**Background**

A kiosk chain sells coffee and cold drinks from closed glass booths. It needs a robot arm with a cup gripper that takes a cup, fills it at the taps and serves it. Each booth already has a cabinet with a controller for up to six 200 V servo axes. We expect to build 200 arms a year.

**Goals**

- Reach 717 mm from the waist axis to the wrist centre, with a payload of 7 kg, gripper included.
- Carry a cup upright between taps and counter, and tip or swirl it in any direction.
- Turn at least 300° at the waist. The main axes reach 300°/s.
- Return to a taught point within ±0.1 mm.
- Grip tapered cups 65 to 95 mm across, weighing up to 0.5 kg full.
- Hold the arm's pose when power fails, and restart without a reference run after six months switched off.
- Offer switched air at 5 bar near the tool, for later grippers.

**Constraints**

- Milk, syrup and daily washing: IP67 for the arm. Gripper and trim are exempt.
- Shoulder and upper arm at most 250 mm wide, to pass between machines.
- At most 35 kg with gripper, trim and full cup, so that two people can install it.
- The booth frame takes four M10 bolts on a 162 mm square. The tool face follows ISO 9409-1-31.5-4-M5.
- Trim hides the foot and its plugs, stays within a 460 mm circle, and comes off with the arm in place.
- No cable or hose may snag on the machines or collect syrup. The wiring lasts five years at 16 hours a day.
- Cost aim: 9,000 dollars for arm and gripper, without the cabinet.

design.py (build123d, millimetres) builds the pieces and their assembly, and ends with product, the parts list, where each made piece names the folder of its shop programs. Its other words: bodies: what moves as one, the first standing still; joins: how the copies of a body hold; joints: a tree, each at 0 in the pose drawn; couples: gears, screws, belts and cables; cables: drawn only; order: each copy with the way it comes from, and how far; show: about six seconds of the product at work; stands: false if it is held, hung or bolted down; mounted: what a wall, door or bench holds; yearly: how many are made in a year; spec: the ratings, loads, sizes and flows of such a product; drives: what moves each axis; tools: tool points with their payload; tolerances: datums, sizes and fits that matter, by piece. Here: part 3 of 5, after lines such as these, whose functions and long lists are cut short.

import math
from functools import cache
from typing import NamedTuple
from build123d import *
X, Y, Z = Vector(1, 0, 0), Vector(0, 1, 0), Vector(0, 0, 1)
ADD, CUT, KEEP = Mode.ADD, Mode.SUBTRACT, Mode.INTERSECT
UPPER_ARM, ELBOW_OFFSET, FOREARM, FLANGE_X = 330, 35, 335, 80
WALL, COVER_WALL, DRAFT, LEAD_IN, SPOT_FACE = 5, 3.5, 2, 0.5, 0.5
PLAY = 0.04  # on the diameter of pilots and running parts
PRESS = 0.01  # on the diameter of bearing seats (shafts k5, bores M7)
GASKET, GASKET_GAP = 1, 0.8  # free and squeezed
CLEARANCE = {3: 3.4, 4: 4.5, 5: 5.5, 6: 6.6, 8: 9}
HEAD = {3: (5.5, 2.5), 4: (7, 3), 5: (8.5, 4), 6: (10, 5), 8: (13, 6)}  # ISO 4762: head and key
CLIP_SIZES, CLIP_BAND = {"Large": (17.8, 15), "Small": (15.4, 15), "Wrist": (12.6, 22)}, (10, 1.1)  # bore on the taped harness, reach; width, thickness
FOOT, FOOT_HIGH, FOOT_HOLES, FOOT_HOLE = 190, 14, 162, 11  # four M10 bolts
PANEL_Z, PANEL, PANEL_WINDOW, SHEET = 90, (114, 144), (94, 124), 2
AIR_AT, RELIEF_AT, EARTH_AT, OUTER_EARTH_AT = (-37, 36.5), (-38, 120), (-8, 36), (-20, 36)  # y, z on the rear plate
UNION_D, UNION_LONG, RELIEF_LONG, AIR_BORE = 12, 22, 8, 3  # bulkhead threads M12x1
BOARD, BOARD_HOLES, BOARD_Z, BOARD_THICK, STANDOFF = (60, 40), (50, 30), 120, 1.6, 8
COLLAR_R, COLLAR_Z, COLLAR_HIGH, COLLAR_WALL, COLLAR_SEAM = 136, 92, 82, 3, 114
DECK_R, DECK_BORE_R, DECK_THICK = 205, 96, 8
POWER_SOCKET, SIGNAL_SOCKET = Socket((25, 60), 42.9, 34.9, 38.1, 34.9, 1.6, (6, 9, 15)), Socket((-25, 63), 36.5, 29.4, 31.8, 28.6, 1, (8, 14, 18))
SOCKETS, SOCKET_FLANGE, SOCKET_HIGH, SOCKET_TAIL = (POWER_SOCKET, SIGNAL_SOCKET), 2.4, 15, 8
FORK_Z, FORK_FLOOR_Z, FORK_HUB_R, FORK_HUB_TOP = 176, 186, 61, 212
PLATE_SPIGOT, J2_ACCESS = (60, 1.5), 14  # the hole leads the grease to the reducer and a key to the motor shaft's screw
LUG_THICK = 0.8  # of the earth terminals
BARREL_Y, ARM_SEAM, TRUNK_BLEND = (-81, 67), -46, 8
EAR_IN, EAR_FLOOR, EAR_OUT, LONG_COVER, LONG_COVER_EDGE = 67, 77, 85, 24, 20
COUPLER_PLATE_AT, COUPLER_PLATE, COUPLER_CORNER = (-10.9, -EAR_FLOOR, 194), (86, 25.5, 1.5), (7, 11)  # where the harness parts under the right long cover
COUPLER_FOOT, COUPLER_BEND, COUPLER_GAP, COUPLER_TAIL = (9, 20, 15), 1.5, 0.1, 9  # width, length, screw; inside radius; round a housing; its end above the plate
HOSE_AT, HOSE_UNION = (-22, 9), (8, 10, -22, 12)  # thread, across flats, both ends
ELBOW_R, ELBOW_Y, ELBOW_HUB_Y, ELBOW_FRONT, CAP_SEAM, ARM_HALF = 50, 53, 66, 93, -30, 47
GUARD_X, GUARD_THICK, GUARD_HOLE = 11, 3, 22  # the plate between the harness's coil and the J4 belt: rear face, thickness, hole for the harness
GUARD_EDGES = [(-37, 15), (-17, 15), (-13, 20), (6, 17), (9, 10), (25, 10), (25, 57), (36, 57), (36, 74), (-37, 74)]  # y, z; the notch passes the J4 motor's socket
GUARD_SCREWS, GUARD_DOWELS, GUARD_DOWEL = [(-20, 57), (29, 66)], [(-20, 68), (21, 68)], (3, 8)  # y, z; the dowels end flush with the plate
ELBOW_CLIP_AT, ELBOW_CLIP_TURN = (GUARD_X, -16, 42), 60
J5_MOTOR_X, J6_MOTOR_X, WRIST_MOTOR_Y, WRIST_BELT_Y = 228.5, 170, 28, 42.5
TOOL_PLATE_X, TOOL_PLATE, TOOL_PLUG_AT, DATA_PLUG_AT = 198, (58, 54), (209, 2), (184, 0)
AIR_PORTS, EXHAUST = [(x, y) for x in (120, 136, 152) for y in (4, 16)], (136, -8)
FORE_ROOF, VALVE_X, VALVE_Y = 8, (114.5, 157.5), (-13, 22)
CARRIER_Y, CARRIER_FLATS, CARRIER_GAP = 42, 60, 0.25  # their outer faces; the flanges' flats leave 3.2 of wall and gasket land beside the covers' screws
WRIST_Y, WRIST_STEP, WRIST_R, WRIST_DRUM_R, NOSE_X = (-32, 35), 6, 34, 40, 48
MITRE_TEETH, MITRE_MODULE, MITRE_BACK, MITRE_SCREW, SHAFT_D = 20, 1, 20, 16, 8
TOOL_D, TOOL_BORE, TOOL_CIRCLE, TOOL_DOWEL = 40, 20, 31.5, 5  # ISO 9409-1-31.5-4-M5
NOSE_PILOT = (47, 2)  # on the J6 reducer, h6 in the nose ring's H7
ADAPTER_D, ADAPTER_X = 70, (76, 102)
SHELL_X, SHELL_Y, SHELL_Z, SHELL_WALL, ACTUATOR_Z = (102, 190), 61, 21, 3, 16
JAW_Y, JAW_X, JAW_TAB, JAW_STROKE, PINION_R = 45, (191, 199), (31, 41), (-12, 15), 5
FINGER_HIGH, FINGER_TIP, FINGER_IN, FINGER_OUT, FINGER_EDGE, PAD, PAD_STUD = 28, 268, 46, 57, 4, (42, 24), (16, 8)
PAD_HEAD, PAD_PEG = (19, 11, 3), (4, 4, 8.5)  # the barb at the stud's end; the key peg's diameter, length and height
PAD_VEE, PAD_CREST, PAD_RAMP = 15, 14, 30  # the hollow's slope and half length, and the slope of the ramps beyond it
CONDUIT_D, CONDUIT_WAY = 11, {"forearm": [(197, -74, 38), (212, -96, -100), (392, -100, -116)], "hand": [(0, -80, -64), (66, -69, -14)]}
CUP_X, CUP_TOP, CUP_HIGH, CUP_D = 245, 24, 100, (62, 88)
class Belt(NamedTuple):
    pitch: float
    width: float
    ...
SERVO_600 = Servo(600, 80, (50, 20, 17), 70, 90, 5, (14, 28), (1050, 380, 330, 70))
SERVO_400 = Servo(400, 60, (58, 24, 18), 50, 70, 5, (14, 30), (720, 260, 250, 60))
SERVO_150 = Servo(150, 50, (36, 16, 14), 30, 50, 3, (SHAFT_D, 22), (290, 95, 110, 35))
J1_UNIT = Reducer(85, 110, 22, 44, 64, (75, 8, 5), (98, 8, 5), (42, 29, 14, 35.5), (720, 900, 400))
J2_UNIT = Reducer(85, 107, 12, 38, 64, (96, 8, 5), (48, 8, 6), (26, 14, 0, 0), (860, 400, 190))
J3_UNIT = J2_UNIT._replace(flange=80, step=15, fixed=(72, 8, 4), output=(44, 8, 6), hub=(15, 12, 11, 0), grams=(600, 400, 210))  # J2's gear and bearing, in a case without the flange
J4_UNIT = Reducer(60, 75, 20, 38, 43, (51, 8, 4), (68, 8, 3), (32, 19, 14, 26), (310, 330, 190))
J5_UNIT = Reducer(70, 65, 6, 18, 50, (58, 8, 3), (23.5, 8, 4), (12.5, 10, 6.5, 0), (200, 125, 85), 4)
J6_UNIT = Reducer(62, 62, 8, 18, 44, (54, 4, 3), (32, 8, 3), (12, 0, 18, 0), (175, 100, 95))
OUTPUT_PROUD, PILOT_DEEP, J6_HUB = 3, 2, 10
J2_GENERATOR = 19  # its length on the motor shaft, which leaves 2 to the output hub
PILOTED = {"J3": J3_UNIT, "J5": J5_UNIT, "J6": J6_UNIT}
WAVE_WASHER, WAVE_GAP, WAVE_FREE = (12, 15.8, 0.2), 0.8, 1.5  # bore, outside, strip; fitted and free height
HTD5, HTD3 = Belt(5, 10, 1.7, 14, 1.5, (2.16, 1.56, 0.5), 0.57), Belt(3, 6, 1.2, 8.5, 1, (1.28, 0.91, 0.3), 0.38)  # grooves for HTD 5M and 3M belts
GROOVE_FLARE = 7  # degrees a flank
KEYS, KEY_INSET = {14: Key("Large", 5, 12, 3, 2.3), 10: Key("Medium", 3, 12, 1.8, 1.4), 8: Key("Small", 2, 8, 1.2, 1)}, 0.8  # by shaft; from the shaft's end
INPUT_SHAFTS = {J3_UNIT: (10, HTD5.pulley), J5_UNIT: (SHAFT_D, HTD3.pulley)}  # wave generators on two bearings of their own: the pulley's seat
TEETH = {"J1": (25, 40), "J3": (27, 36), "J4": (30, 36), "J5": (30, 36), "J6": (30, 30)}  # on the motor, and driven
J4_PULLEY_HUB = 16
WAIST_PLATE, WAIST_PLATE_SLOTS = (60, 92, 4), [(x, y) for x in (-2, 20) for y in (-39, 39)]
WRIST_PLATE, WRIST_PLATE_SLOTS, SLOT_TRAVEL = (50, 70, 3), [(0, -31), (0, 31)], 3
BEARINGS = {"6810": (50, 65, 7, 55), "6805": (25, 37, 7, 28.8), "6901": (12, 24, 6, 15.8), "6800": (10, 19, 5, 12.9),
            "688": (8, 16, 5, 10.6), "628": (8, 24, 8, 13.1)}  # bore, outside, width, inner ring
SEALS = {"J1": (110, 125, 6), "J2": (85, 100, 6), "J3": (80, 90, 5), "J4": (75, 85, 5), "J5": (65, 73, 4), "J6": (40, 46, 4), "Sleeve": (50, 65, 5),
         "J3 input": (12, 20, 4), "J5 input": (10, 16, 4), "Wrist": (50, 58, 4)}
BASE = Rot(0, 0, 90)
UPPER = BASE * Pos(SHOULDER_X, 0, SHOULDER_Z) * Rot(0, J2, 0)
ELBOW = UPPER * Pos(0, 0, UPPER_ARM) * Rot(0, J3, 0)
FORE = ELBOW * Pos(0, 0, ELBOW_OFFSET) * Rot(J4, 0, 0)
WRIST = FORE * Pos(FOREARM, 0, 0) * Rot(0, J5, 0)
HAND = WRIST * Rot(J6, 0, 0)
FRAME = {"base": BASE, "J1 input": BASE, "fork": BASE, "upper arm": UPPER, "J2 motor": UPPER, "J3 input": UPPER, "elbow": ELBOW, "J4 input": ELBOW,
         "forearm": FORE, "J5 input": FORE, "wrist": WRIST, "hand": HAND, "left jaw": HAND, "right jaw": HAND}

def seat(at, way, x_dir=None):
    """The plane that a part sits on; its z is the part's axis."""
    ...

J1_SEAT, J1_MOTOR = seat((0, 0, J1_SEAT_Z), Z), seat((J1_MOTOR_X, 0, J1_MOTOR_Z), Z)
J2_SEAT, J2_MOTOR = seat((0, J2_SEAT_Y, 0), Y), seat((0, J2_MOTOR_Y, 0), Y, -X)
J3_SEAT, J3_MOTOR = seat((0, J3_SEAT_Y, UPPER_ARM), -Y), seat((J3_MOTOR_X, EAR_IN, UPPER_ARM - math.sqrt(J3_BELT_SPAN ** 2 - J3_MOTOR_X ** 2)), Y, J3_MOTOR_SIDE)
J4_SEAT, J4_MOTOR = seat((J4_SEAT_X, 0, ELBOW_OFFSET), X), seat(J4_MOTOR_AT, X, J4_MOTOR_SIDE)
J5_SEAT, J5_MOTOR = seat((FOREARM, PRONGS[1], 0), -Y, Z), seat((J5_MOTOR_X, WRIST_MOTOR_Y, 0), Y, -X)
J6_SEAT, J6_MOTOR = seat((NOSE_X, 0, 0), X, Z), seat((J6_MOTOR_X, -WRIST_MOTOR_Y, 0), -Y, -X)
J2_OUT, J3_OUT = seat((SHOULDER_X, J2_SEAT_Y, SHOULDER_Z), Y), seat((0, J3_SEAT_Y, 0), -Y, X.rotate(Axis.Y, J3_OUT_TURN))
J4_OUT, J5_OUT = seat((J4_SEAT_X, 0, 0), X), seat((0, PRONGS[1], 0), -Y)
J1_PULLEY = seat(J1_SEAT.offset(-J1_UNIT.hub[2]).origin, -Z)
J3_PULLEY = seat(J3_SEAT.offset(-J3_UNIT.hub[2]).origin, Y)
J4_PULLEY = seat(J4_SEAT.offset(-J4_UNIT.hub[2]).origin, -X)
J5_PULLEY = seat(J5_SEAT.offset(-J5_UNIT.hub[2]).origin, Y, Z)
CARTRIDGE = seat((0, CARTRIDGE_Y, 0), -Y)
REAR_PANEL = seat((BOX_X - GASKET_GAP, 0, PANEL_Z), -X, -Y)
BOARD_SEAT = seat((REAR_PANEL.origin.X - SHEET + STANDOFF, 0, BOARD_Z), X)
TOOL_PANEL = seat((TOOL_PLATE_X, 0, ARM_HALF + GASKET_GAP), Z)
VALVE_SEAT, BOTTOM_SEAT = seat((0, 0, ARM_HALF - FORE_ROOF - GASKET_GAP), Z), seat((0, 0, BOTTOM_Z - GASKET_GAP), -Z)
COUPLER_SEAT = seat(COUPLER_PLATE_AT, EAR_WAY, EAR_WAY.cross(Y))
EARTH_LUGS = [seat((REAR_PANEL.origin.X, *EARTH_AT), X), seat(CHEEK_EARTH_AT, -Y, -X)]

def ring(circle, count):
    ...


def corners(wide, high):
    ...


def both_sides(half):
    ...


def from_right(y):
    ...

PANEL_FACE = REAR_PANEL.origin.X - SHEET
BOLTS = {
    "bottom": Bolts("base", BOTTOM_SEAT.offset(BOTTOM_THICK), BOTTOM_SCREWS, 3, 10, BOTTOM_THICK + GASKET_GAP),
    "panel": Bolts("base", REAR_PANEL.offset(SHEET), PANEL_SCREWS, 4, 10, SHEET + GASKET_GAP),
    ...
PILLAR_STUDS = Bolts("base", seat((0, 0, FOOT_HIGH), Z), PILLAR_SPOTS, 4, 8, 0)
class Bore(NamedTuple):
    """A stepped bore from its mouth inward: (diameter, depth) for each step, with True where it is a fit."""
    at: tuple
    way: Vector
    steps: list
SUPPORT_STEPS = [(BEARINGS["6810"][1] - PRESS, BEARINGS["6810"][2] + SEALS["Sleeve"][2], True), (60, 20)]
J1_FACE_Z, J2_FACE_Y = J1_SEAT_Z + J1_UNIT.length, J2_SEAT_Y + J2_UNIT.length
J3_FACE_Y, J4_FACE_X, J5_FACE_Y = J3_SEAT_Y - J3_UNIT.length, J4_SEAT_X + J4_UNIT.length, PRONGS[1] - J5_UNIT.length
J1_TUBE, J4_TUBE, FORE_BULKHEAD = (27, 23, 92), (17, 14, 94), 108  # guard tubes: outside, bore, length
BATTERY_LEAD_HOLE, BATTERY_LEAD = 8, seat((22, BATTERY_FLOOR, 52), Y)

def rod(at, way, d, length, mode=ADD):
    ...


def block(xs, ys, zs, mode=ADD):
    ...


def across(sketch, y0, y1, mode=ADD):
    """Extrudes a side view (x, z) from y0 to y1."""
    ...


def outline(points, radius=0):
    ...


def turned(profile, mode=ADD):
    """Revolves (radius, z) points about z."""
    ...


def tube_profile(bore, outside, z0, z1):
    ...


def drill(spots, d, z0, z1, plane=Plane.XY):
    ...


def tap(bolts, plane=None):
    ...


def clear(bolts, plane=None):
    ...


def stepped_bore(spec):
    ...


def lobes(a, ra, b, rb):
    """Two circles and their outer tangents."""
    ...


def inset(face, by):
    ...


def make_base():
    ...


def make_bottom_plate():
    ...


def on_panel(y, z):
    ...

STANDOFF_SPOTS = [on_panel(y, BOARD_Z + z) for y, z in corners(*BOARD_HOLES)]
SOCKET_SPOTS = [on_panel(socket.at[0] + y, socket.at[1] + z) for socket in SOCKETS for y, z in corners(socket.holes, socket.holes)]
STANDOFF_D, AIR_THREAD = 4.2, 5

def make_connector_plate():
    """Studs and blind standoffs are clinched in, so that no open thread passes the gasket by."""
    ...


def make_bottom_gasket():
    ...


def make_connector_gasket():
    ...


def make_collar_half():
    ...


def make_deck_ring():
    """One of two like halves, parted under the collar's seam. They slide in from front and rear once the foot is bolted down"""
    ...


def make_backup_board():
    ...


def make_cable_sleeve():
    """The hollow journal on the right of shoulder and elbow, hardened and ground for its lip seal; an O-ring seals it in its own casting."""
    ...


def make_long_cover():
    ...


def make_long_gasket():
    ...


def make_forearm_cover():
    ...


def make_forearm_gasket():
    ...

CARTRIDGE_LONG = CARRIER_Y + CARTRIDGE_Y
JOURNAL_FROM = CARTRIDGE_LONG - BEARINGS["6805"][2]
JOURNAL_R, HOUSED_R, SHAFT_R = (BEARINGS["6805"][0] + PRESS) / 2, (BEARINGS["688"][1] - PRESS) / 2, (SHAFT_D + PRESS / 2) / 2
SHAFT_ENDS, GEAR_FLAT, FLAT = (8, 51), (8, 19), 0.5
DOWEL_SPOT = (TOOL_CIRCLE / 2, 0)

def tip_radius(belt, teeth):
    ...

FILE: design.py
def groove_line(belt, teeth, beside=0):
    """The groove on +x from tip to tip: tip radius, flank, round floor, flank, tip radius; or the line so far beside it."""
    (deep, floor, edge), tip = belt.groove, tip_radius(belt, teeth)
    centre, up, into = X * (tip - deep + floor), X.rotate(Axis.Z, GROOVE_FLARE), Y.rotate(Axis.Z, GROOVE_FLARE)
    foot = centre + into * (floor + edge)
    crest = foot + up * (math.sqrt((tip - edge) ** 2 - foot.dot(into) ** 2) - foot.dot(up))
    left = [crest.normalized() * (tip + beside), crest - into * (edge + beside), centre + into * (floor - beside)]
    right = [Vector(at.X, -at.Y) for at in left]
    with BuildLine() as line:
        RadiusArc(right[0], right[1], -edge - beside)
        Line(right[1], right[2])
        ThreePointArc(right[2], centre - X * (floor - beside), left[2])
        Line(left[2], left[1])
        RadiusArc(left[1], left[0], -edge - beside)
    return line.wire()


def toothed_outline(belt, teeth):
    groove = groove_line(belt, teeth)
    start, end = sorted((groove @ 0, groove @ 1), key=lambda at: at.Y)
    with BuildLine() as pitch:
        add(groove)
        RadiusArc(end, start.rotate(Axis.Z, 360 / teeth), -tip_radius(belt, teeth))
    face = Face(Wire([edge.rotate(Axis.Z, 360 * k / teeth) for k in range(teeth) for edge in pitch.edges()]))
    return face if face.normal_at().Z > 0 else -face


def pulley_profile(belt, teeth, bore_d, hub=(0, 0), spigot=0, under=0):
    """From the mounting face at z = 0: a hub (diameter, length), the rim, the tips or so far under them; a spigot goes into the wave generator."""
    tip, (hub_d, z0) = tip_radius(belt, teeth), hub
    inner, top = bore_d / 2, hub[1] + belt.pulley
    start = [(inner, -PILOT_DEEP), (spigot / 2 - 0.3, -PILOT_DEEP), ((spigot - PLAY) / 2, 0.3 - PILOT_DEEP), ((spigot - PLAY) / 2, 0)] if spigot else [(inner, 0)]
    neck = [(hub_d / 2, 0), (hub_d / 2, z0)] if z0 else []
    mouth = [(inner + 0.3, top), (inner, top - 0.3)] if inner else [(0, top)]
    return [*start, *neck, (round(tip + 2.5), z0), (round(tip + 2.5), z0 + belt.rim), (tip - under, z0 + belt.rim), (tip - under, top), *mouth]


class Pulley(NamedTuple):
    belt: Belt
    teeth: int
    bore: float
    hub: tuple = (0, 0)
    spigot: float = 0


PULLEYS = {
    "J1 motor": Pulley(HTD5, TEETH["J1"][0], SERVO_400.shaft[0]),
    "J3 motor": Pulley(HTD5, TEETH["J3"][0], SERVO_400.shaft[0]),
    "small motor": Pulley(HTD3, TEETH["J6"][0], SHAFT_D + PLAY / 2, (10, 0.5)),
    "J1": Pulley(HTD5, TEETH["J1"][1], J1_UNIT.hub[1], spigot=J1_UNIT.hub[1] + 2),
    "J3": Pulley(HTD5, TEETH["J3"][1], INPUT_SHAFTS[J3_UNIT][0]),
    "J4": Pulley(HTD3, TEETH["J4"][1], J4_UNIT.hub[1], (J4_UNIT.hub[0], J4_PULLEY_HUB), J4_UNIT.hub[1] + 2),
    "J5": Pulley(HTD3, TEETH["J5"][1], INPUT_SHAFTS[J5_UNIT][0]),
}
# A key carries the torque of these (J3's 3.4 N m and J5's 1.04 N m at peak press the hub with under 75 MPa); two set screws with thread lock hold each in place
SET_SCREWS = {"J1 motor": (4, 8), "J3 motor": (4, 8), "J3": (4, 8), "small motor": (3, 6), "J5": (3, 6)}
SET_SCREW_TURN = 135  # either way from the key, to the nearest groove


def key_outline(shaft_d):
    with BuildSketch() as sketch:
        SlotOverall(KEYS[shaft_d].long, KEYS[shaft_d].wide)
    return sketch.face()


def key_bed(shaft_d):
    """The keyseat's floor, on the +x side of a shaft that ends at z = 0."""
    key = KEYS[shaft_d]
    return seat((shaft_d / 2 - key.in_shaft, 0, -KEY_INSET - key.long / 2), X, Z).location


def keyseat(shaft_d, end):
    extrude(end.location * key_bed(shaft_d) * key_outline(shaft_d), shaft_d, mode=CUT)


def keyway(name):
    """A pulley's keyway: its width, and how far it reaches from the axis."""
    d = round(PULLEYS[name].bore)
    return KEYS[d].wide, d / 2 + KEYS[d].in_hub


def set_screw_axes(name):
    """From the pulley's axis outward."""
    belt, teeth, _, hub, _ = PULLEYS[name]
    turn = round(teeth * SET_SCREW_TURN / 360) * 360 / teeth
    return [seat((0, 0, hub[1] + (belt.pulley + belt.rim) / 2), X.rotate(Axis.Z, side * turn), Z) for side in (1, -1)]


def pulley(name):
    spec = PULLEYS[name]
    under = spec.belt.groove[0] + 1
    with BuildPart() as wheel:
        turned(pulley_profile(*spec, under))
        with BuildSketch(Plane.XY.offset(spec.hub[1] + spec.belt.rim)):
            add(toothed_outline(spec.belt, spec.teeth))
            Circle(tip_radius(spec.belt, spec.teeth) - under - 1, mode=CUT)
        extrude(amount=spec.belt.pulley - spec.belt.rim)
        if name in SET_SCREWS:
            wide, reach = keyway(name)
            block((0, reach), (-wide / 2, wide / 2), (0, spec.hub[1] + spec.belt.pulley), CUT)
            for axis in set_screw_axes(name):
                drill([(0, 0)], SET_SCREWS[name][0], 0, 30, axis)
        else:
            clear(BOLTS[f"{name} pulley"], Plane.XY.offset(BOLTS[f"{name} pulley"].grip))
    return wheel.part


def make_j1_motor_pulley():
    return pulley("J1 motor")


def make_j3_motor_pulley():
    return pulley("J3 motor")


def make_small_motor_pulley():
    return pulley("small motor")


def make_j1_pulley():
    return pulley("J1")


def make_j3_pulley():
    return pulley("J3")


def make_j4_pulley():
    return pulley("J4")


def make_j5_pulley():
    return pulley("J5")


def motor_plate(sizes, slots, servo):
    wide, long, thick = sizes
    x0, x1 = min(x for x, _ in slots) - 8, max(x for x, _ in slots) + 8
    half = [(wide / 2, wide / 2 - 6), (x1, long / 2), (x0, long / 2), (-wide / 2, wide / 2 - 6 * (servo is SERVO_150))]
    with BuildPart() as plate:
        with BuildSketch():
            add(outline(both_sides(half), 3))
            Circle(servo.pilot / 2 + 0.15, mode=CUT)
            with Locations(*ring(servo.circle, 4)):
                Circle(CLEARANCE[servo.screw] / 2, mode=CUT)
            with Locations(*slots):
                SlotCenterToCenter(SLOT_TRAVEL, CLEARANCE[4], mode=CUT)
        extrude(amount=thick)
    return plate.part


def make_waist_motor_plate():
    return motor_plate(WAIST_PLATE, WAIST_PLATE_SLOTS, SERVO_400)


def make_wrist_motor_plate():
    return motor_plate(WRIST_PLATE, WRIST_PLATE_SLOTS, SERVO_150)


def guard_profile(sizes, above):
    """A tube that keeps the harness off the fast hollow shaft; its collar is trapped on the reducer's face at z = 0."""
    outside, inner, length = sizes[0] / 2 - 0.05, sizes[1] / 2, sizes[2]
    end = above - length
    return [(inner + LEAD_IN, end), (outside - 0.3, end), (outside, end + 0.3), (outside, 0), (sizes[0] / 2 + 2.5, 0), (sizes[0] / 2 + 2.5, 2), (outside, 2),
            (outside, above - 0.3), (outside - 0.3, above), (inner + LEAD_IN, above), (inner, above - LEAD_IN), (inner, end + LEAD_IN)]


J1_GUARD_PROFILE, J4_GUARD_PROFILE = guard_profile(J1_TUBE, FORK_HUB_TOP - J1_FACE_Z), guard_profile(J4_TUBE, FORE_BULKHEAD - J4_FACE_X)


def make_j1_guard_tube():
    with BuildPart() as tube:
        turned(J1_GUARD_PROFILE)
    return tube.part


def make_j4_guard_tube():
    with BuildPart() as tube:
        turned(J4_GUARD_PROFILE)
    return tube.part


def make_j4_guard_plate():
    """Keeps the harness's coil off the J4 belt and pulley, and carries the elbow's clip."""
    with BuildPart() as plate:
        with BuildSketch():
            add(outline(GUARD_EDGES, 3))
            with Locations((0, ELBOW_OFFSET)):
                Circle(GUARD_HOLE / 2, mode=CUT)
        extrude(amount=GUARD_THICK)
        drill([*GUARD_SCREWS, *GUARD_DOWELS], CLEARANCE[BOLTS["guard plate"].d], 0, GUARD_THICK)
        drill([ELBOW_CLIP_AT[1:]], BOLTS["elbow clip"].d, 0, GUARD_THICK)
    return plate.part


# ================================================================ gripper
ADAPTER_LONG, ADAPTER_RECESS = ADAPTER_X[1] - ADAPTER_X[0], FLANGE_X - ADAPTER_X[0]
ADAPTER_SEAT = seat((ADAPTER_X[0], 0, 0), X, Z)
ADAPTER_PROFILE = [(TOOL_D / 2 + LEAD_IN, 0), (ADAPTER_D / 2 - 1, 0), (ADAPTER_D / 2, 1), (ADAPTER_D / 2, ADAPTER_LONG - LEAD_IN), (ADAPTER_D / 2 - LEAD_IN, ADAPTER_LONG),
                   (8 + LEAD_IN, ADAPTER_LONG), (8, ADAPTER_LONG - LEAD_IN), (8, ADAPTER_RECESS), ((TOOL_D + PLAY) / 2, ADAPTER_RECESS), ((TOOL_D + PLAY) / 2, LEAD_IN)]
ADAPTER_DOWEL = 6


def on_adapter(bolts):
    return Plane(ADAPTER_SEAT.location.inverse() * bolts.plane.location)


def make_gripper_adapter():
    with BuildPart() as adapter:
        turned(ADAPTER_PROFILE)
        clear(BOLTS["adapter"], on_adapter(BOLTS["adapter"]))
        tap(BOLTS["actuator"], on_adapter(BOLTS["actuator"]))
        drill([DOWEL_SPOT], TOOL_DOWEL, ADAPTER_RECESS, ADAPTER_RECESS + ADAPTER_DOWEL)
    return adapter.part


def shell_top_view(wall=0):
    x0, x1 = SHELL_X
    half = [(x1, SHELL_Y - 4), (x1 - 4, SHELL_Y), (x0 + 9, SHELL_Y), (x0 + 0.5, SHELL_Y - 8)]
    return inset(outline(both_sides(half), 4), wall)


def make_gripper_shell():
    with BuildPart() as shell:
        extrude(shell_top_view(), SHELL_Z, both=True)
        fillet(shell.edges().filter_by(Plane.XY), 1.5)
        extrude(Plane.XY.offset(ACTUATOR_Z) * shell_top_view(SHELL_WALL), -2 * SHELL_Z, mode=CUT)
        block((SHELL_X[0], SHELL_X[0] + 5), (-33.3, 33.3), (-SHELL_Z, 10.3), CUT)  # for the actuator's foot
        block((SHELL_X[1] - 6, SHELL_X[1]), (-SHELL_Y + 4.5, SHELL_Y - 4.5), (-SHELL_Z, -ACTUATOR_Z + 1), CUT)  # the jaws' slot
        clear(BOLTS["shell"])
        for plane in GRIPPER_PLUGS:
            drill([(0, 0)], 9.6, 0, SHELL_Y - ACTUATOR_Y, plane)
    return shell.part


def make_gripper_lid():
    with BuildPart() as lid:
        extrude(Plane.XY.offset(-SHELL_Z) * shell_top_view(SHELL_WALL + 0.3), SHELL_Z - ACTUATOR_Z)
        block((SHELL_X[0] + 0.5, SHELL_X[0] + 5), (-33, 33), (-SHELL_Z, -ACTUATOR_Z))
        block((SHELL_X[1] - 13, SHELL_X[1]), (-SHELL_Y, SHELL_Y), (-SHELL_Z, 0), CUT)
        clear(BOLTS["shell lid"])
    return lid.part


FINGER_OUTLINE = [(JAW_X[1], JAW_Y - 10), (JAW_X[1] + 6, JAW_Y - 10), (JAW_X[1] + 6, FINGER_IN), (FINGER_TIP, FINGER_IN), (FINGER_TIP, FINGER_OUT - 2), (CUP_X + 10, FINGER_OUT), (JAW_X[1], FINGER_OUT)]


FINGER_BENDS, FINGER_CORNERS = [(2, 3.5), (4, 6), (5, 20)], [(3, 2), (6, 2)]  # corner of the outline, radius


def finger_top_view(rounds=(*FINGER_BENDS, *FINGER_CORNERS)):
    with BuildSketch() as sketch:
        add(outline(FINGER_OUTLINE))
        for corner, radius in rounds:
            fillet(sketch.vertices().sort_by_distance((*FINGER_OUTLINE[corner], 0))[0], radius)
    return sketch.face()


def finger_back(shape):
    """The level edges along the outside and round the tip."""
    return [edge for edge in shape.edges().filter_by(Plane.XY) if edge.center().Y > FINGER_IN + 1 and edge.center().X > JAW_X[1] + 1]


def make_finger():
    """The left one."""
    with BuildPart() as finger:
        extrude(finger_top_view(FINGER_BENDS), FINGER_HIGH / 2, both=True)
        fillet(finger_back(finger), FINGER_EDGE)
        extrude(finger_top_view(), FINGER_HIGH, both=True, mode=KEEP)
        rod((CUP_X, FINGER_IN, PAD_PEG[2]), Y, PAD_PEG[0], PAD_PEG[1] + 1, CUT)
        with BuildSketch(seat((CUP_X, FINGER_IN, 0), Y)):
            SlotOverall(*PAD_STUD)
        extrude(amount=FINGER_OUT - FINGER_IN, mode=CUT)
        with BuildSketch(seat((CUP_X, FINGER_OUT, 0), -Y)):
            SlotOverall(*PAD_HEAD[:2])
        extrude(amount=PAD_HEAD[2], mode=CUT)
        clear(BOLTS["left finger"])
    return finger.part


def make_right_finger():
    with BuildPart() as finger:
        mirror(make_finger(), Plane.XZ)
    return finger.part


CUP_TAPER = (CUP_D[1] - CUP_D[0]) / 2 / CUP_HIGH
PAD_LEAN = CUP_TAPER / math.cos(math.radians(PAD_VEE))
PAD_THICK = FINGER_IN - (CUP_D[1] / 2 - CUP_TOP * CUP_TAPER - 0.3) / math.cos(math.radians(PAD_VEE))  # in the hollow; squeezed 0.3 by the cup


def make_finger_pad():
    """Its V leans like the cup's wall and touches it on two lines. The oval stud is buttoned through the finger; the peg fits only the right way up."""
    crest = PAD_THICK + PAD_CREST * math.tan(math.radians(PAD_VEE))
    toe = PAD_CREST + (crest + 3) / math.tan(math.radians(PAD_RAMP))
    with BuildPart() as pad:
        with BuildSketch():
            RectangleRounded(*PAD, 4)
        extrude(amount=-2 * crest, taper=DRAFT)
        vee = outline([(-toe, 3), (-PAD_CREST, -crest), (0, -PAD_THICK), (PAD_CREST, -crest), (toe, 3)])
        extrude(Plane.XZ * vee, PAD[1], dir=(0, 1, PAD_LEAN), both=True, mode=KEEP)
        with BuildSketch(Pos(0, PAD_PEG[2])):
            Circle(PAD_PEG[0] / 2)
        extrude(amount=PAD_PEG[1], taper=DRAFT)
        with BuildSketch():
            SlotOverall(PAD_STUD[0] + 0.4, PAD_STUD[1] + 0.4)
        extrude(amount=FINGER_OUT - FINGER_IN - PAD_HEAD[2], taper=0.6)
        with BuildSketch(Plane.XY.offset(FINGER_OUT - FINGER_IN - PAD_HEAD[2])):
            SlotOverall(PAD_HEAD[0] - 1, PAD_HEAD[1] - 1)
        extrude(amount=PAD_HEAD[2] - 0.5, taper=25)
    return pad.part


# ================================================================ bought parts
def servo_section(servo):
    with BuildSketch() as sketch:
        Rectangle(servo.side, servo.side)
        fillet(sketch.vertices(), 10 if servo is not SERVO_400 else 7)
    return sketch.face()


def make_servo_stator(servo):
    long = servo.lengths[0]
    with BuildPart() as stator:
        extrude(servo_section(servo), -long)
        turned([(0, 0), ((servo.pilot - PLAY) / 2, 0), ((servo.pilot - PLAY) / 2, 2), (servo.pilot / 2 - LEAD_IN, 2.5), (0, 2.5)])
        if servo is SERVO_150:
            block((servo.side / 2, servo.side / 2 + 7), (-8, 8), (-long, 12 - long))  # keyed socket for power and brake
        drill([(0, 0)], servo.shaft[0] + PLAY, -8, 3)
        drill([(0, 0)], servo.side / 2 + 1, -long, -8)
        drill(ring(servo.circle, 4), servo.screw, -11, 0)
    return stator.part


def make_servo_rotor(servo):
    (d, out), long = servo.shaft, servo.lengths[0]
    with BuildPart() as rotor:
        turned([(0, out), (d / 2 - LEAD_IN, out), (d / 2 - 0.01, out - LEAD_IN), (d / 2 - 0.01, -8.1), (servo.side / 4, -8.1), (servo.side / 4, 0.1 - long),
                (4, 0.1 - long), (4, 5 - sum(servo.lengths)), (0, 5 - sum(servo.lengths))])
        if servo is SERVO_600:
            block((d / 2 - FLAT, d), (-d, d), (8, out), CUT)
            drill([(0, 0)], 5, out - 10, out)
        else:
            keyseat(d, Plane.XY.offset(out))
    return rotor.part


def make_servo_brake(servo):
    z0, z1 = -sum(servo.lengths[:2]), -servo.lengths[0]
    with BuildPart() as brake:
        turned(tube_profile(8 + PLAY, servo.side - 2, z0, z1))
    return brake.part


def make_servo_encoder(servo):
    z0, z1 = -sum(servo.lengths), -sum(servo.lengths[:2])
    with BuildPart() as encoder:
        turned([(0, z0), (17, z0), (19, z0 + 2), (19, z1), (4.5, z1), (4.5, z0 + 4), (0, z0 + 4)])
        block((15, 24), (-6, 6), (z0 + 3, z1 - 1))  # keyed socket
        if servo is not SERVO_150:
            block((-26, -15), (-8, 8), (z0 + 3, z1 - 1))  # keyed socket for power and brake, at the end that a finger reaches
    return encoder.part


def make_hollow_spline(unit):
    """Circular spline and inner race of a hollow-shaft unit."""
    shaft, r = (unit.hub[0] + PLAY) / 2, (unit.body - PLAY) / 2
    with BuildPart() as spline:
        turned([(shaft, 0), (r - LEAD_IN, 0), (r, LEAD_IN), (r, unit.length - 6), (unit.spline / 2, unit.length - 6), (unit.spline / 2, 4), (shaft, 4)])
        drill(ring(*unit.fixed[:2]), unit.fixed[2], 0, 11)
    return spline.part

def make_hollow_flexspline(unit):
    """The hat-shaped flexspline on the outer race."""
    gear, race, r, back = (unit.spline - PLAY) / 2, (unit.body + PLAY) / 2, (unit.flange - PLAY) / 2, unit.length - 5.95
    with BuildPart() as hat:
        turned([(race, unit.step), (r - LEAD_IN, unit.step), (r, unit.step + LEAD_IN), (r, unit.length - LEAD_IN), (r - LEAD_IN, unit.length), (unit.hub[1] / 2, unit.length),
                (unit.hub[1] / 2, back), (gear - 1, back), (gear - 1, 5), (gear, 5), (gear, back), (race, back)])
        drill(ring(*unit.output[:2]), CLEARANCE[unit.output[2]], unit.step, unit.length)
    return hat.part


def make_hollow_generator(unit):
    d, bore_d, nose, circle = unit.hub
    with BuildPart() as generator:
        turned(tube_profile(bore_d, d, -nose, unit.length - 6.05))
        turned(tube_profile(d, unit.spline - 2.1, 4.1, 14))
        drill([(0, 0)], bore_d + 2, -nose, 2.5 - nose)
        drill(ring(circle, 4), 3, -nose, 8 - nose)
    return generator.part


def hub_thick(unit):
    return J6_HUB if unit is J6_UNIT else round(0.45 * unit.length)


def make_cup_spline(unit):
    """Circular spline and outer race of a cup unit."""
    inner, flange, body, top = (unit.spline + PLAY) / 2, (unit.flange - PLAY) / 2, (unit.body - PLAY) / 2, unit.length - OUTPUT_PROUD
    with BuildPart() as spline:
        turned([(inner, 0), (flange - 0.3, 0), (flange, 0.3), *([(flange, unit.step), (body, unit.step)] if flange != body else []), (body, top - 0.3), (body - 0.3, top), (inner, top)])
        if unit in (J2_UNIT, J6_UNIT):
            drill(ring(*unit.fixed[:2]), CLEARANCE[unit.fixed[2]], 0, top)
        else:
            drill(ring(*unit.fixed[:2]), unit.fixed[2], 0, 11)
        if unit is J6_UNIT:  # end shield with a spigot, and the nose ring's pilot
            spigot = (BEARINGS["628"][1] - PLAY) / 2
            turned([(7, -3), (spigot, -3), (spigot, 0), (inner, 0), (inner, 0.9), (7, 0.9)])
            pilot, end = (NOSE_PILOT[0] - PLAY / 2) / 2, top + NOSE_PILOT[1]
            turned([(inner, top), (pilot, top), (pilot, end - 0.3), (pilot - 0.3, end), (inner, end)])
    return spline.part


def make_cup_flexspline(unit):
    """The cup-shaped flexspline on the output hub."""
    r, floor = (unit.spline - PLAY) / 2, unit.length - hub_thick(unit)
    with BuildPart() as cup:
        turned([(0, floor), (r - 1, floor), (r - 1, unit.mouth), (r, unit.mouth), (r, unit.length - 0.3), (r - 0.3, unit.length), (0, unit.length)])
        drill(ring(*unit.output[:2]), unit.output[2], floor + 0.5, unit.length)
        if unit in PILOTED.values():  # sliding seat of the input's pilot bearing 688
            _, outside, width, _ = BEARINGS["688"]
            add(stepped_bore(Bore((0, 0, floor), -Z, [(outside + PLAY / 4, width + WAVE_GAP, True)])), mode=CUT)
        if unit is J2_UNIT:  # for the screw in the motor shaft
            drill([(0, 0)], J2_ACCESS, floor, unit.length)
        if unit is J6_UNIT:
            drill([(0, 0)], 12, unit.length - 3, unit.length)
            drill([DOWEL_SPOT], TOOL_DOWEL, unit.length - 5, unit.length)
    return cup.part


def pilot_end(unit, cam_end):
    """A wave generator's profile beyond its cam: a shoulder, and the journal of the pilot bearing."""
    floor = unit.length - hub_thick(unit)
    tip = floor + BEARINGS["688"][2]
    return [(5, cam_end), (5, floor), (SHAFT_R, floor), (SHAFT_R, tip - LEAD_IN), (3.5, tip), (0, tip)]


def make_shaft_generator(unit):
    """From outside: the pulley's seat with a keyseat, the journal of seal and bearing, the cam between two shoulders, and the pilot."""
    (shoulder, journal, nose, _), (seat_d, seat_long) = unit.hub, INPUT_SHAFTS[unit]
    end, stub, running, cam = -nose - seat_long, seat_d / 2 - 0.01, (journal + PRESS / 2) / 2, unit.spline / 2 - 1.05
    with BuildPart() as generator:
        turned([(0, end), (stub - LEAD_IN, end), (stub, end + LEAD_IN), (stub, -nose), (running - 0.3, -nose), (running, LEAD_IN - nose), (running, unit.mouth - 1),
                (shoulder / 2, unit.mouth - 1), (shoulder / 2, unit.mouth), (cam, unit.mouth), (cam, 9), *pilot_end(unit, 9)])
        keyseat(seat_d, seat((0, 0, end), -Z))
    return generator.part


def make_j2_generator():
    """Sits on the motor shaft's flat."""
    (d, bore_d, *_), cam = J2_UNIT.hub, J2_UNIT.spline / 2 - 1.05
    with BuildPart() as generator:
        turned([(0, 0), (d / 2, 0), (d / 2, 1), (cam, 1), (cam, 9), (d / 2, 9), (d / 2, J2_GENERATOR), (0, J2_GENERATOR)])
        with BuildSketch():
            Circle(bore_d / 2 + 0.01)
            split(bisect_by=Plane.YZ.offset(bore_d / 2 - FLAT + 0.01), keep=Keep.BOTTOM)
        extrude(amount=J2_GENERATOR - BOLTS["J2 shaft"].grip, mode=CUT)
        drill([(0, 0)], CLEARANCE[5], 0, J2_GENERATOR)
    return generator.part


def make_j6_generator():
    """From the wrist's centre: the seat of mitre gear and nose bearing, a shoulder, the cam, and the pilot."""
    (d, _, nose, _), cam, end, cam_end = J6_UNIT.hub, J6_UNIT.spline / 2 - 1.05, SHAFT_ENDS[0] - NOSE_X, J6_UNIT.length - J6_HUB - 1
    with BuildPart() as generator:
        turned([(0, end), (3.5, end), (SHAFT_R, end + LEAD_IN), (SHAFT_R, -nose), (d / 2, -nose), (d / 2, 1.5), (cam, 1.5), (cam, cam_end), *pilot_end(J6_UNIT, cam_end)])
        block((SHAFT_D / 2 - FLAT, SHAFT_D), (-4, 4), (end, GEAR_FLAT[1] - NOSE_X), CUT)
    return generator.part


def make_wave_washer():
    """Three waves, drawn 0.2 into the bearing's outer ring."""
    bore_d, outside, strip = WAVE_WASHER
    rise = WAVE_GAP + 0.2 - strip
    rims = [Edge.make_spline([(X * d / 2).rotate(Axis.Z, turn) + Z * rise * math.sin(math.radians(1.5 * turn)) ** 2 for turn in range(0, 360, 15)], periodic=True) for d in (bore_d, outside)]
    with BuildPart() as washer:
        add(Solid.extrude(Face.make_surface_from_curves(*rims), Z * strip))
    return washer.part


def make_key(shaft_d):
    key = KEYS[shaft_d]
    with BuildPart() as part:
        extrude(key_outline(shaft_d), key.wide)
    return part.part


def make_mitre_gear():
    """The pitch cone's apex is the origin."""
    r = MITRE_TEETH * MITRE_MODULE / 2
    flank = [(-1.25, 0.46), (-0.6, 0.64), (0, 0.85), (0.5, 1.07), (1.2, 1.46)]  # height above the pitch cone, half width of the gap
    gap = [*flank, *((h, -w) for h, w in reversed(flank))]
    with BuildPart() as cutter:
        loft([Plane((r * f, 0, r * f), x_dir=(1, 0, -1), z_dir=(1, 0, 1)) * outline([(h * f, w * f) for h, w in gap]) for f in (0.6, 1.1)])
    with BuildPart() as gear:
        turned([(4.02, 8), (6.4, 8), (7.7, 6.7), (10.7, 9.3), (8, 12), (8, MITRE_BACK), (4.02, MITRE_BACK)])
        with PolarLocations(0, MITRE_TEETH):
            add(cutter.part, mode=CUT)
        rod((0, 0, MITRE_SCREW), X, 3, 10, CUT)
    return gear.part


def make_belt(belt, teeth, span):
    """The belt's back, from the driven pulley at the origin to the motor pulley on +x; its teeth are left out"""
    b, a = (tip_radius(belt, count) + 0.02 for count in teeth)
    with BuildPart() as band:
        with BuildSketch(Plane.XY.offset((belt.pulley - belt.width) / 2)):
            add(lobes((0, 0), a + belt.back, (span, 0), b + belt.back))
            add(lobes((0, 0), a, (span, 0), b), mode=CUT)
        extrude(amount=belt.width)
    return band.part


def make_ring(bore_d, outside, width):
    with BuildPart() as part:
        turned(tube_profile(bore_d, outside, 0, width))
    return part.part


def ball_track(name, play=0):
    _, outside, width, race = BEARINGS[name]
    return tube_profile(race, (race + outside) / 2 + 2 * play, width / 3 - play, 2 * width / 3 + play)


def make_inner_ring(name):
    bore_d, _, width, race = BEARINGS[name]
    with BuildPart() as inner:
        turned(tube_profile(bore_d, race, 0, width))
        turned(ball_track(name))
    return inner.part


def make_outer_ring(name):
    _, outside, width, race = BEARINGS[name]
    with BuildPart() as outer:
        turned(tube_profile(race + 0.1, outside, 0, width))
        turned(ball_track(name, PLAY), CUT)
    return outer.part


def make_lip_seal(name):
    """Its lip is drawn 0.15 into the shaft."""
    shaft, outside, width = SEALS[name]
    r, R = shaft / 2, outside / 2
    with BuildPart() as seal:
        turned([(r + 0.4, 0), (R + 0.05, 0), (R + 0.05, -width), (R - 1, -width), (R - 1, -1.2), (r + 1.2, -1.2), (r + 1.2, 0.5 - width), (r + 0.4, 0.5 - width), (r - 0.15, 1.5 - width), (r - 0.15, 2 - width)])
    return seal.part


def make_o_ring(bore_d, cord):
    with BuildPart() as o_ring:
        Torus((bore_d + cord) / 2, cord / 2)
    return o_ring.part


@cache
def make_cap_screw(d, length):
    head, key = HEAD[d]
    with BuildPart() as screw:
        turned([(0, -length), (0.38 * d, -length), (d / 2, 0.12 * d - length), (d / 2, 0), (head / 2, 0), (head / 2, 0.9 * d), (0.45 * head, d), (0, d)])
        with BuildSketch(Plane.XY.offset(d)):
            RegularPolygon(key / 2, 6, major_radius=False)
        extrude(amount=-0.55 * d, mode=CUT)
    return screw.part


@cache
def make_set_screw(d, length):
    with BuildPart() as screw:
        turned([(0, -length), (0.38 * d, -length), (d / 2, 0.12 * d - length), (d / 2, 0), (0, 0)])
        with BuildSketch():
            RegularPolygon(d / 4, 6, major_radius=False)
        extrude(amount=-0.5 * d, mode=CUT)
    return screw.part


def make_nut(d, flats, high, ring_high=0):
    with BuildPart() as nut:
        with BuildSketch():
            RegularPolygon(flats / 2, 6, major_radius=False)
        extrude(amount=high)
        if ring_high:
            rod((0, 0, 0), Z, 0.9 * flats, ring_high)
        drill([(0, 0)], d, 0, max(high, ring_high))
    return nut.part


def make_stud(d):
    with BuildPart() as stud:
        turned([(0, 0), (d / 2, 0), (d / 2, 10 - 0.12 * d), (0.38 * d, 10), (0, 10)])
    return stud.part


def make_standoff():
    with BuildPart() as standoff:
        rod((0, 0, 0), Z, STANDOFF_D, STANDOFF)
        rod((0, 0, 0), Z, STANDOFF_D + 2 * PLAY, SHEET)
        drill([(0, 0)], 3, SHEET, STANDOFF)
    return standoff.part


LUG_MOUTH = Vector(12, 0, 1.8)


def make_earth_lug():
    with BuildPart() as lug:
        extrude(lobes((0, 0), 4, (8, 0), 1.5), LUG_THICK)
        rod(LUG_MOUTH, -X, 3.4, 5)
        drill([(0, 0)], 4.3, 0, LUG_THICK)
    return lug.part


def make_cable_clip(kind):
    (d, reach), (wide, thick) = CLIP_SIZES[kind], CLIP_BAND
    with BuildPart() as clip:
        block((-wide / 2, reach - 2), (-wide / 2, wide / 2), (0, 2 * thick))
        for size, mode in ((d + 2 * thick, ADD), (d, CUT)):
            rod((reach, -wide / 2, d / 2 + thick), Y, size, wide, mode)
        drill([(0, 0)], CLEARANCE[3], 0, 2 * thick)
    return clip.part


def make_grommet():
    r = BATTERY_LEAD_HOLE / 2
    with BuildPart() as grommet:
        turned([(2, 1.5), (r + 1, 1.5), (r + 1, 0), (r, 0), (r, -WALL), (r + 1, -WALL), (r - 0.5, -WALL - 1.5), (2, -WALL - 1.5)])
    return grommet.part


PILLAR = COLLAR_Z - DECK_THICK - FOOT_HIGH


def make_pillar():
    with BuildPart() as pillar:
        with BuildSketch():
            RegularPolygon(4, 6, major_radius=False)
        extrude(amount=PILLAR)
        rod((0, 0, 0), -Z, PILLAR_STUDS.d, PILLAR_STUDS.length)
        drill([(0, 0)], PILLAR_STUDS.d, PILLAR - 10, PILLAR)
    return pillar.part


def make_dowel(d, length):
    with BuildPart() as dowel:
        rod((0, 0, 0), Z, d, length)
        chamfer(dowel.edges().filter_by(GeomType.CIRCLE), 0.4)
    return dowel.part


def make_socket(spec):
    with BuildPart() as socket:
        extrude(outline(corners(spec.flange, spec.flange), 3.5), SOCKET_FLANGE)
        rod((0, 0, 0), Z, spec.shell, SOCKET_HIGH)
        rod((0, 0, 0), -Z, spec.tail, SOCKET_TAIL)
        with Locations((0, 0, SOCKET_HIGH - 4)), PolarLocations(spec.shell / 2, 3):  # bayonet pins
            Cylinder(1, 2.4, rotation=(0, 90, 0))
        drill([(0, 0)], spec.shell - 4.5, 6, SOCKET_HIGH)
        drill(corners(spec.holes, spec.holes), 3.7, 0, SOCKET_FLANGE)
        drill([(0, 0), *(spot for k, count in enumerate(spec.rings) for spot in ring((spec.shell - 9) * (k + 1) / len(spec.rings), count))], spec.contact, 2, 6)
    return socket.part


def make_coupler(spec):
    """The plate lies on z = 0, between two stops and the barbs of two spring arms; the free plug and its latch are below it."""
    (wide, high, long), grip = spec.size, COUPLER_PLATE[2]
    x, y, end = wide / 2, high / 2, COUPLER_TAIL - long
    with BuildPart() as coupler:
        block((-x, x), (-y, y), (end + 8, COUPLER_TAIL))
        block((1 - x, x - 1), (-spec.pitch, spec.pitch), (end, end + 8))
        block((-1.7, 1.7), (0, y + 2), (end + 5, end + 12))
        block((-1.7, 1.7), (y + 1, y + 2), (end + 1, end + 5))
        for side in (1, -1):
            block((side * x, side * (x + 2.5)), (-2, 2), (-2, 0))
            across(outline([(side * x, grip), (side * (x + 0.6), grip), (side * x, grip + 3)]), -2, 2)
            block((side * (x - 1.6), side * (x - 0.8)), (-y, y), (-7, COUPLER_TAIL), CUT)
    return coupler.part


def make_hose_coupler():
    d, flats, start, end = HOSE_UNION
    with BuildPart() as union:
        with BuildSketch():
            RegularPolygon(flats / 2, 6, major_radius=False)
        extrude(amount=-4)
        rod((0, 0, start), Z, d, end - start)
        drill([(0, 0)], AIR_BORE, start, end)
    return union.part


def make_tie(d):
    """Drawn tight into what it binds: the conduit's last corrugation, or the harness's tape."""
    with BuildPart() as tie:
        turned(tube_profile(d - 1, d + 1.4, 0, 2.5))
        block((d / 2, d / 2 + 4), (-2.2, 2.2), (-1, 3.5))
    return tie.part


def make_relief_valve():
    with BuildPart() as valve:
        with BuildSketch():
            RegularPolygon(7, 6, major_radius=False)
        extrude(amount=4)
        rod((0, 0, -RELIEF_LONG), Z, UNION_D, RELIEF_LONG + 10)
        drill([(0, 0)], 8, -RELIEF_LONG, 3)
        drill(ring(7, 6), 2.5, 6, 10)
    return valve.part


def make_air_union():
    with BuildPart() as union:
        with BuildSketch():
            RegularPolygon(7, 6, major_radius=False)
        extrude(amount=5)
        rod((0, 0, 5), Z, 10.5, 5.5)
        rod((0, 0, 0), -Z, UNION_D, UNION_LONG)
        drill([(0, 0)], AIR_BORE, -UNION_LONG, 11)
    return union.part


def make_port_plug():
    with BuildPart() as plug:
        turned([(0, -4), (AIR_THREAD / 2, -4), (AIR_THREAD / 2, 0), (4, 0), (4, 2), (3.5, 2.5), (0, 2.5)])
        with BuildSketch(Plane.XY.offset(2.5)):
            RegularPolygon(1.25, 6, major_radius=False)
        extrude(amount=-2.5, mode=CUT)
    return plug.part


VALVE_Z, VALVE_INLET = (27, VALVE_SEAT.origin.Z), (134, -4)


def make_silencer():
    with BuildPart() as silencer:
        turned([(1.25, -4), (AIR_THREAD / 2, -4), (AIR_THREAD / 2, 0), (4, 0), (4, 3), (3.5, 3.5), (0, 3.5), (0, 2), (1.25, 2)])
    return silencer.part


def make_valve_block():
    with BuildPart() as valves:
        block(VALVE_X, VALVE_Y, VALVE_Z)
        drill([VALVE_INLET], AIR_BORE, VALVE_Z[0], VALVE_Z[0] + 5)
        drill([*AIR_PORTS, EXHAUST], 2.5, VALVE_Z[1] - 4, VALVE_Z[1])
        drill(BOLTS["valves"].spots, 3, VALVE_Z[1] - 9, VALVE_Z[1])
    return valves.part


def make_angle_plug(d, high):
    """A panel receptacle with its angled plug; the lead leaves toward -y."""
    with BuildPart() as plug:
        r = d / 2
        turned([(0, -9), (r, -9), (r, 0), (r + 3, 0), (r + 3, 3), (r + 1, 3), (r + 1, 8), (r + 3, 8), (r + 3, 19), (r + 2, 20), (r + 2, high - 1), (r + 1, high), (0, high)])
        rod((0, 0, high - r - 2), -Y, d - 2, 20)
        rod((0, -20, high - r - 2), -Y, d - 6, 6)
    return plug.part


def make_panel_nut(d):
    return make_ring(d, d + 3.4, 3)


def make_gripper_plug():
    """An angled M8 plug; the lead leaves toward -x."""
    with BuildPart() as plug:
        turned([(0, -5), (4, -5), (4, 0), (4.5, 0), (4.5, 17), (3.5, 18), (0, 18)])
        rod((0, 0, 13), -X, 7.5, 22)
    return plug.part


CELL_PITCH, CELL_D, CELL_BAY, CELL_LONG, CELL_HEIGHT = 15.4, 14.3, 14.6, 50.3, 9
CELL_SPOTS = [CELL_PITCH * (k - 1.5) for k in range(4)]


def make_battery_holder():
    with BuildPart() as holder:
        block((-31.5, 31.5), (-27, 27), (0, 12))
        block((-5, 5), (-34.5, 34.5), (0, 2))
        for x in CELL_SPOTS:
            rod((x, -CELL_LONG / 2, CELL_HEIGHT), Y, CELL_BAY, CELL_LONG, CUT)
        drill(BOLTS["holder"].spots, CLEARANCE[3], 0, 2)
    return holder.part


def make_cell():
    with BuildPart() as cell:
        turned([(0, 0), (CELL_D / 2, 0), (CELL_D / 2, 49.1), (2.55, 49.1), (2.55, CELL_LONG), (0, CELL_LONG)])
    return cell.part


GUIDE_X, ACTUATOR_Y = (170, 186), 56
GRIPPER_PLUGS = [seat((128, -ACTUATOR_Y, z), -Y) for z in (-6, 6)]


def make_actuator_body():
    with BuildPart() as body:
        extrude(shell_top_view(SHELL_Y - ACTUATOR_Y), ACTUATOR_Z, both=True)
        block((SHELL_X[0], SHELL_X[0] + 8), (-33, 33), (-10, 10))
        rod((SHELL_X[0], 0, 0), -X, 16 - PLAY, 3)
        block((GUIDE_X[0] + 8, SHELL_X[1]), (-SHELL_Y, SHELL_Y), (-SHELL_Z, SHELL_Z), CUT)
        for side in (1, -1):  # the racks' ways
            block((GUIDE_X[0] - 0.05, SHELL_X[1]), (-SHELL_Y, SHELL_Y), (side * (PINION_R - 0.03), side * (PINION_R + 6.05)), CUT)
            block((GUIDE_X[0] - 0.05, GUIDE_X[0] + 3.05), (-SHELL_Y, SHELL_Y), (side * PINION_R, side * (PINION_R + 8.05)), CUT)
        rod((GUIDE_X[0] - 30, 0, 0), X, 2 * PINION_R + PLAY, 40, CUT)
        clear(BOLTS["actuator"])
        for key in ("shell", "shell lid"):
            drill(BOLTS[key].spots, 3, -2, -10, BOLTS[key].plane)
        for plane in GRIPPER_PLUGS:
            drill([(0, 0)], 8, -6, 0, plane)
    return body.part


def make_actuator_pinion():
    with BuildPart() as pinion:
        rod((GUIDE_X[0] - 29.95, 0, 0), X, 2 * PINION_R - PLAY, 37)
    return pinion.part


def make_actuator_jaw(side):
    """A rack, its carrier, and the jaw that rises in front of the shell."""
    with BuildPart() as jaw:
        span = (-side * (JAW_STROKE[1] + 6), side * JAW_TAB[1])
        block((GUIDE_X[0], GUIDE_X[0] + 8), span, (side * PINION_R, side * (PINION_R + 6)))
        block((GUIDE_X[0], GUIDE_X[0] + 3), span, (side * PINION_R, side * (PINION_R + 8)))
        tab = (side * JAW_TAB[0], side * JAW_TAB[1])
        block((GUIDE_X[0] + 8, GUIDE_X[1]), tab, (side * PINION_R, side * (PINION_R + 6)))
        block((GUIDE_X[0] + 8.5, GUIDE_X[1]), tab, (-SHELL_Z, PINION_R + 6))
        block((GUIDE_X[0] + 8.5, JAW_X[1]), tab, (-SHELL_Z - 1, -ACTUATOR_Z))
        block(JAW_X, tab, (-SHELL_Z, 0))
        block(JAW_X, (side * (JAW_Y - 10), side * FINGER_OUT), (-FINGER_HIGH / 2, FINGER_HIGH / 2))
        bolts = BOLTS["left finger" if side > 0 else "right finger"]
        drill(bolts.spots, 3, -3, -10, bolts.plane)
    return jaw.part


def make_cup():
    r0, r1 = CUP_D[0] / 2, CUP_D[1] / 2
    with BuildPart() as cup:
        turned([(0, 0), (r0, 0), (r1, CUP_HIGH), (r1 + 1.5, CUP_HIGH), (r1 + 1.5, CUP_HIGH + 1.5), (r1 - 0.8, CUP_HIGH + 1.5), (r1 - 2, CUP_HIGH - 8), (0, CUP_HIGH - 8)])
    return cup.part


# ================================================================ places
def pulley_on_motor(motor, name, outer_face):
    """Rim outward, with its keyway over the shaft's key."""
    return motor.location * Pos(0, 0, outer_face + PULLEYS[name].hub[1]) * Rot(180, 0, 0)


def belt_seat(driven, hub, motor):
    start = driven.offset(hub).origin
    run = motor.origin - start
    run -= driven.z_dir * run.dot(driven.z_dir)
    return Plane(start, run, driven.z_dir).location, run.length


CROSS_SHAFT = seat((0, 0, 0), -Y)
J6_PULLEY = seat((FOREARM, -CARRIER_Y, 0), -Y)
WRIST_PULLEY_OUT = WRIST_BELT_Y + HTD3.pulley - WRIST_MOTOR_Y
MOTORS = {"J1": BASE * J1_MOTOR.location, "J2": UPPER * J2_MOTOR.location, "J3": UPPER * J3_MOTOR.location,
          "J4": ELBOW * J4_MOTOR.location, "J5": FORE * J5_MOTOR.location, "J6": FORE * J6_MOTOR.location}
UNITS = {"J1": BASE * J1_SEAT.location, "J2": UPPER * J2_SEAT.location, "J3": UPPER * J3_SEAT.location,
         "J4": ELBOW * J4_SEAT.location, "J5": FORE * J5_SEAT.location, "J6": WRIST * J6_SEAT.location}
OUTPUTS = {"J1": UNITS["J1"], "J2": BASE * J2_OUT.location, "J3": ELBOW * J3_OUT.location,
           "J4": FORE * J4_OUT.location, "J5": WRIST * J5_OUT.location, "J6": HAND * J6_SEAT.location}
MEDIUM, SMALL = [MOTORS["J1"], MOTORS["J3"]], [MOTORS["J4"], MOTORS["J5"], MOTORS["J6"]]
LARGE_PULLEYS = [MOTORS["J1"] * Pos(0, 0, SERVO_400.shaft[1] - HTD5.pulley),
                 UPPER * pulley_on_motor(J3_MOTOR, "J3 motor", J3_PULLEY.origin.Y + HTD5.pulley - EAR_IN)]
SMALL_PULLEYS = [ELBOW * J4_MOTOR.location * Pos(0, 0, SERVO_150.shaft[1] - HTD3.pulley - PULLEYS["small motor"].hub[1]),
                 FORE * pulley_on_motor(J5_MOTOR, "small motor", WRIST_PULLEY_OUT), FORE * pulley_on_motor(J6_MOTOR, "small motor", WRIST_PULLEY_OUT),
                 WRIST * CROSS_SHAFT.offset(CARRIER_Y).location]
BELTS = {"J1": belt_seat(J1_PULLEY, 0, J1_MOTOR), "J3": belt_seat(J3_PULLEY, 0, J3_MOTOR), "J4": belt_seat(J4_PULLEY, J4_PULLEY_HUB, J4_MOTOR),
         "J5": belt_seat(J5_PULLEY, 0, J5_MOTOR), "J6": belt_seat(J6_PULLEY, WRIST_BELT_Y - CARRIER_Y, J6_MOTOR)}
MITRES = [WRIST * CROSS_SHAFT.location, WRIST * seat((0, 0, 0), X, Z).location * Rot(0, 0, 180 / MITRE_TEETH)]
SUPPORTS = [UPPER * from_right(BARREL_Y[0]).location, ELBOW * from_right(-ELBOW_HUB_Y).location]
SUPPORT_BEARINGS = [place * Pos(0, 0, -SUPPORT_STEPS[0][1]) for place in SUPPORTS]
CROSS_BEARINGS = [WRIST * CARTRIDGE.offset(z).location for z in (-3, CARTRIDGE_LONG - BEARINGS["688"][2])]
WRIST_BEARING = WRIST * CARTRIDGE.offset(JOURNAL_FROM).location
INPUT_BEARINGS = {axis: UNITS[axis] * Pos(0, 0, unit.mouth - 1 - BEARINGS[size][2]) for axis, unit, size in (("J3", J3_UNIT, "6901"), ("J5", J5_UNIT, "6800"))}
PILOT_BEARINGS = [UNITS[axis] * Pos(0, 0, unit.length - hub_thick(unit)) for axis, unit in PILOTED.items()]
KEYED = {  # each keyed pulley: its kind, its place, and the end of its shaft
    "J1": ("J1 motor", LARGE_PULLEYS[0], MOTORS["J1"] * Pos(0, 0, SERVO_400.shaft[1])),
    "J3": ("J3 motor", LARGE_PULLEYS[1], MOTORS["J3"] * Pos(0, 0, SERVO_400.shaft[1])),
    "J3 input": ("J3", UPPER * J3_PULLEY.location, UPPER * J3_PULLEY.offset(HTD5.pulley).location),
    **{axis: ("small motor", place, MOTORS[axis] * Pos(0, 0, SERVO_150.shaft[1])) for axis, place in zip(("J4", "J5", "J6"), SMALL_PULLEYS)},
    "cross": ("small motor", SMALL_PULLEYS[3], MITRES[0] * Pos(0, 0, SHAFT_ENDS[1])),
    "J5 input": ("J5", FORE * J5_PULLEY.location, FORE * J5_PULLEY.offset(HTD3.pulley).location),
}
NOSE_BEARING = UNITS["J6"] * Pos(0, 0, -J6_UNIT.hub[2] - BEARINGS["628"][2])
SQUEEZED = Pos(0, 0, -(GASKET + GASKET_GAP) / 2)
COLLAR = BASE * Pos(0, 0, COLLAR_Z) * Rot(0, 0, COLLAR_SEAM)
TOOL_PLATE_TOP = TOOL_PANEL.origin.Z + SHEET
TOOL_PLUG, DATA_PLUG = (Pos(*at, TOOL_PLATE_TOP) for at in (TOOL_PLUG_AT, DATA_PLUG_AT))
TOOL_PLUG_HIGH, DATA_PLUG_HIGH = 42, 38
CONDUIT_TIES = [FRAME[body] * Plane(end, z_dir=Vector(corner) - Vector(end)).location
                for body, (end, corner) in (("forearm", CONDUIT_WAY["forearm"][:2]), ("hand", CONDUIT_WAY["hand"][::-1]))]


def set_screw_place(place, z, shaft, length):
    return place * seat((shaft / 2 - FLAT + length, 0, z), X).location


def on_coupler_plate(at):
    return UPPER * COUPLER_SEAT.location * Pos(*at)


def keys(shaft_d):
    return [end * key_bed(shaft_d) * make_key(shaft_d) for name, _, end in KEYED.values() if round(PULLEYS[name].bore) == shaft_d]

def pulley_screws(d, length):
    return [place * axis.offset(round(PULLEYS[name].bore) / 2 + length).location * make_set_screw(d, length)
            for name, place, _ in KEYED.values() if SET_SCREWS[name] == (d, length) for axis in set_screw_axes(name)]


def screws(d, length):
    return [FRAME[b.body] * place * make_cap_screw(d, length) for b in BOLTS.values() if (b.d, b.length) == (d, length) for place in b.places()]


if __name__ == "__main__":
    collar_half, cable_sleeve, long_cover, long_gasket = make_collar_half(), make_cable_sleeve(), make_long_cover(), make_long_gasket()
    forearm_cover, forearm_gasket, wrist_motor_plate = make_forearm_cover(), make_forearm_gasket(), make_wrist_motor_plate()
    small_pulley, mitre_gear, deck_ring, finger_pad = make_small_motor_pulley(), make_mitre_gear(), make_deck_ring(), make_finger_pad()
    wave_washer = make_wave_washer()
    assembly = Compound(children=[
        BASE * make_base(),  # Base-1
        BASE * BOTTOM_SEAT.location * make_bottom_plate(),  # Bottom plate-1
        BASE * BOTTOM_SEAT.location * SQUEEZED * make_bottom_gasket(),  # Bottom gasket-1
        BASE * REAR_PANEL.location * make_connector_plate(),  # Connector plate-1
        BASE * REAR_PANEL.location * SQUEEZED * make_connector_gasket(),  # Connector gasket-1
        BASE * seat((PANEL_FACE, *POWER_SOCKET.at), -X).location * make_socket(POWER_SOCKET),  # Main socket-1
        BASE * seat((PANEL_FACE, *SIGNAL_SOCKET.at), -X).location * make_socket(SIGNAL_SOCKET),  # Signal socket-1
        *[BASE * REAR_PANEL.location * Pos(*spot) * make_stud(3) for spot in SOCKET_SPOTS],  # Socket stud
        *[BASE * REAR_PANEL.location * Pos(*spot, SHEET + SOCKET_FLANGE) * make_nut(3, 5.5, 2.4, 4) for spot in SOCKET_SPOTS],  # Socket nut
        BASE * EARTH_LUGS[0].offset(-SHEET).location * make_stud(4),  # Earth stud-1
        BASE * REAR_PANEL.location * Pos(*on_panel(*OUTER_EARTH_AT)) * make_stud(4),  # Earth stud-2
        *[BASE * plane.location * make_earth_lug() for plane in EARTH_LUGS],  # Earth lug
        BASE * EARTH_LUGS[0].offset(LUG_THICK).location * make_nut(4, 7, 3.2, 5),  # Earth nut-1
        BASE * seat((PANEL_FACE, *OUTER_EARTH_AT), -X).location * make_nut(4, 7, 3.2, 5),  # Earth nut-2
        BASE * seat((PANEL_FACE, *AIR_AT), -X).location * make_air_union(),  # Air inlet-1
        BASE * seat((PANEL_FACE, *RELIEF_AT), -X).location * make_relief_valve(),  # Relief valve-1
        *[BASE * seat((REAR_PANEL.origin.X, *at), X).location * make_nut(UNION_D, 14, 4) for at in (AIR_AT, RELIEF_AT)],  # Union nut
        *[BASE * REAR_PANEL.location * Pos(*spot, SHEET) * Rot(180, 0, 0) * make_standoff() for spot in STANDOFF_SPOTS],  # Standoff
        BASE * BOARD_SEAT.location * make_backup_board(),  # Backup board-1
